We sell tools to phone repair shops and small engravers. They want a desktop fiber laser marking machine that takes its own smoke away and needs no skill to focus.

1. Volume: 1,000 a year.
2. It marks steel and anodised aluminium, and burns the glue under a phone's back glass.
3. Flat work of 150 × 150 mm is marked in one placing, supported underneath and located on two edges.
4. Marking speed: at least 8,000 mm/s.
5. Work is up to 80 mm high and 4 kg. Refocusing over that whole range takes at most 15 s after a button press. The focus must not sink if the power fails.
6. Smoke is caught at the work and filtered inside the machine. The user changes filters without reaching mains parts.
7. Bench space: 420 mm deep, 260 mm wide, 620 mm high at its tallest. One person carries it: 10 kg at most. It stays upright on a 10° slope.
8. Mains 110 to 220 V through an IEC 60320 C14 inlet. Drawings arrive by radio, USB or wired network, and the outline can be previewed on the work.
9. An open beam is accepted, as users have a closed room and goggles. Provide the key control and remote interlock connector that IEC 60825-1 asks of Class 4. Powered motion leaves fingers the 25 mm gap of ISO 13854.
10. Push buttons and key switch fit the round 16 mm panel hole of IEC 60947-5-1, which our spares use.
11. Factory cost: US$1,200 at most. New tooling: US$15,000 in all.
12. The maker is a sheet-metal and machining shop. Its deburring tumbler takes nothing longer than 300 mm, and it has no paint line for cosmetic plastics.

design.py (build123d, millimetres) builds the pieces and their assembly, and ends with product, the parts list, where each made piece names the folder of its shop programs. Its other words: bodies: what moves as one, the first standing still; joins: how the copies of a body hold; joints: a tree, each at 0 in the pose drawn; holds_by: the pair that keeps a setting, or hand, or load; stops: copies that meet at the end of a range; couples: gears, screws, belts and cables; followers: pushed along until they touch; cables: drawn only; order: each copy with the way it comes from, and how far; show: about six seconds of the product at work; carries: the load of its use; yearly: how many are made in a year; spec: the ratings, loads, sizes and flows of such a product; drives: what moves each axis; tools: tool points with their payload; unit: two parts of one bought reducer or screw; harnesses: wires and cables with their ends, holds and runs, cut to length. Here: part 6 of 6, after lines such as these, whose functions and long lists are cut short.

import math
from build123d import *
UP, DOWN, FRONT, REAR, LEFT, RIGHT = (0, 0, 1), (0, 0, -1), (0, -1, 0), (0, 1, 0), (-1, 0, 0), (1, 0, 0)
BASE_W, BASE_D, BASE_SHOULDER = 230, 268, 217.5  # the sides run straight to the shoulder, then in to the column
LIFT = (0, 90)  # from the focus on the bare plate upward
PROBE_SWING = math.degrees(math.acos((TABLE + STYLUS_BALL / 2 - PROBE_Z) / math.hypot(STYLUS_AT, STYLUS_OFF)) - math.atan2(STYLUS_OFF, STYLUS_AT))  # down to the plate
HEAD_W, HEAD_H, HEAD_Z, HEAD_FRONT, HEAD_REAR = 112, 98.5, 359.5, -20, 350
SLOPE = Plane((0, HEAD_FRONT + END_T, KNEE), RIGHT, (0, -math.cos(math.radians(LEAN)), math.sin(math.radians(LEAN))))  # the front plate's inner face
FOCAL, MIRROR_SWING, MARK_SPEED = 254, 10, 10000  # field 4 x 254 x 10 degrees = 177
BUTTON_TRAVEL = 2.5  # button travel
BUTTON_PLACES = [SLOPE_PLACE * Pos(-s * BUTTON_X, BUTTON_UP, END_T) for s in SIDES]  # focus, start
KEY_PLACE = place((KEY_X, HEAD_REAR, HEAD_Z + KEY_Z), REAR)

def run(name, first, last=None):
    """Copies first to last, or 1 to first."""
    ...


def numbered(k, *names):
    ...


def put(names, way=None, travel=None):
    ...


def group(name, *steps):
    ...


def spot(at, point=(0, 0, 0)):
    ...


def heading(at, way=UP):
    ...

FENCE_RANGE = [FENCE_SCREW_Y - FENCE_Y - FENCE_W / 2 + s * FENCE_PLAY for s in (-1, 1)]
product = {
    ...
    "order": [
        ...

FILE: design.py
        group("cover", put("Head cover-1"), put("Cover rib-1", FRONT, 35), put("Cover rib-2", REAR, 10)), put("@cover", SLOPE.y_dir, 110), put(run("Front screw", 3, 4), SLOPE.z_dir, 12),
        group("rear", put("Rear plate-1"), put(numbered(1, "Key switch", "Key switch plug"), REAR, 35), put("Key lock plate-1", FRONT, 35), put("Key switch nut-1", FRONT, 35)),
        put("@rear", REAR, 35), put(run("Rear screw", 4), REAR, 12),
        put(numbered(1, "Field lens", "Field lens glass"), DOWN, 20),
        group("fence", put("Fence bar-1"), put("Fence arm-1", FRONT, 10), put("Fence arm screw-1", REAR, 35)), put("@fence", UP, 15), put(run("Fence screw", 2), UP, 20),
        put(run("Side rest", 4), LEFT, 15),
        group("interlock plug", put(numbered(1, "Interlock plug insert", "Interlock plug contacts")), put("Interlock link-1", REAR, 5), put(numbered(1, "Interlock plug", "Interlock plug ring"), REAR, 20)),
        put("@interlock plug", REAR, 15),
    ],
    "show": [
        {"move": {"fence": FENCE_RANGE[0], "main switch": 20, "key": 90, "probe": PROBE_SWING}, "seconds": 1},
        {"light": True, "seconds": 0.2},
        {"move": {"focus button": BUTTON_TRAVEL}, "seconds": 0.2},
        {"move": {"focus button": 0, "lift": 70, "front fan": 720, "rear fan": 720, "blower": 720}, "seconds": 1.4},
        {"move": {"lift": 8, "probe": 0, "front fan": 1440, "rear fan": 1440, "blower": 1440}, "seconds": 1.4},
        {"move": {"start button": BUTTON_TRAVEL}, "seconds": 0.2},
        *[{"move": {"start button": 0, "x scan": a * MIRROR_SWING, "y scan": b * MIRROR_SWING, **{n: 1800 + 360 * k for n in ("front fan", "rear fan", "blower")}}, "seconds": 0.4, "steady": True}
          for k, (a, b) in enumerate(((-1, -1), (1, -1), (1, 1), (-1, 1), (0, 0)))],
    ],
    "spec": {
        "size": [HEAD_REAR - HEAD_FRONT, BASE_W, HEAD_Z + HEAD_H],
        "grams": 8900,
        "volts": 220,
        "watts": 500,
        "work": [{"drive": "lift", "by": "motor", "out": "lift", "travel": LIFT[1] - LIFT[0], "newtons": 45, "rated": 100}],
        "mates": [*[["Front plate-1", "16 hole", spot(at), heading(at)] for at in BUTTON_PLACES], ["Rear plate-1", "16 hole", spot(KEY_PLACE), REAR]],
    },
}
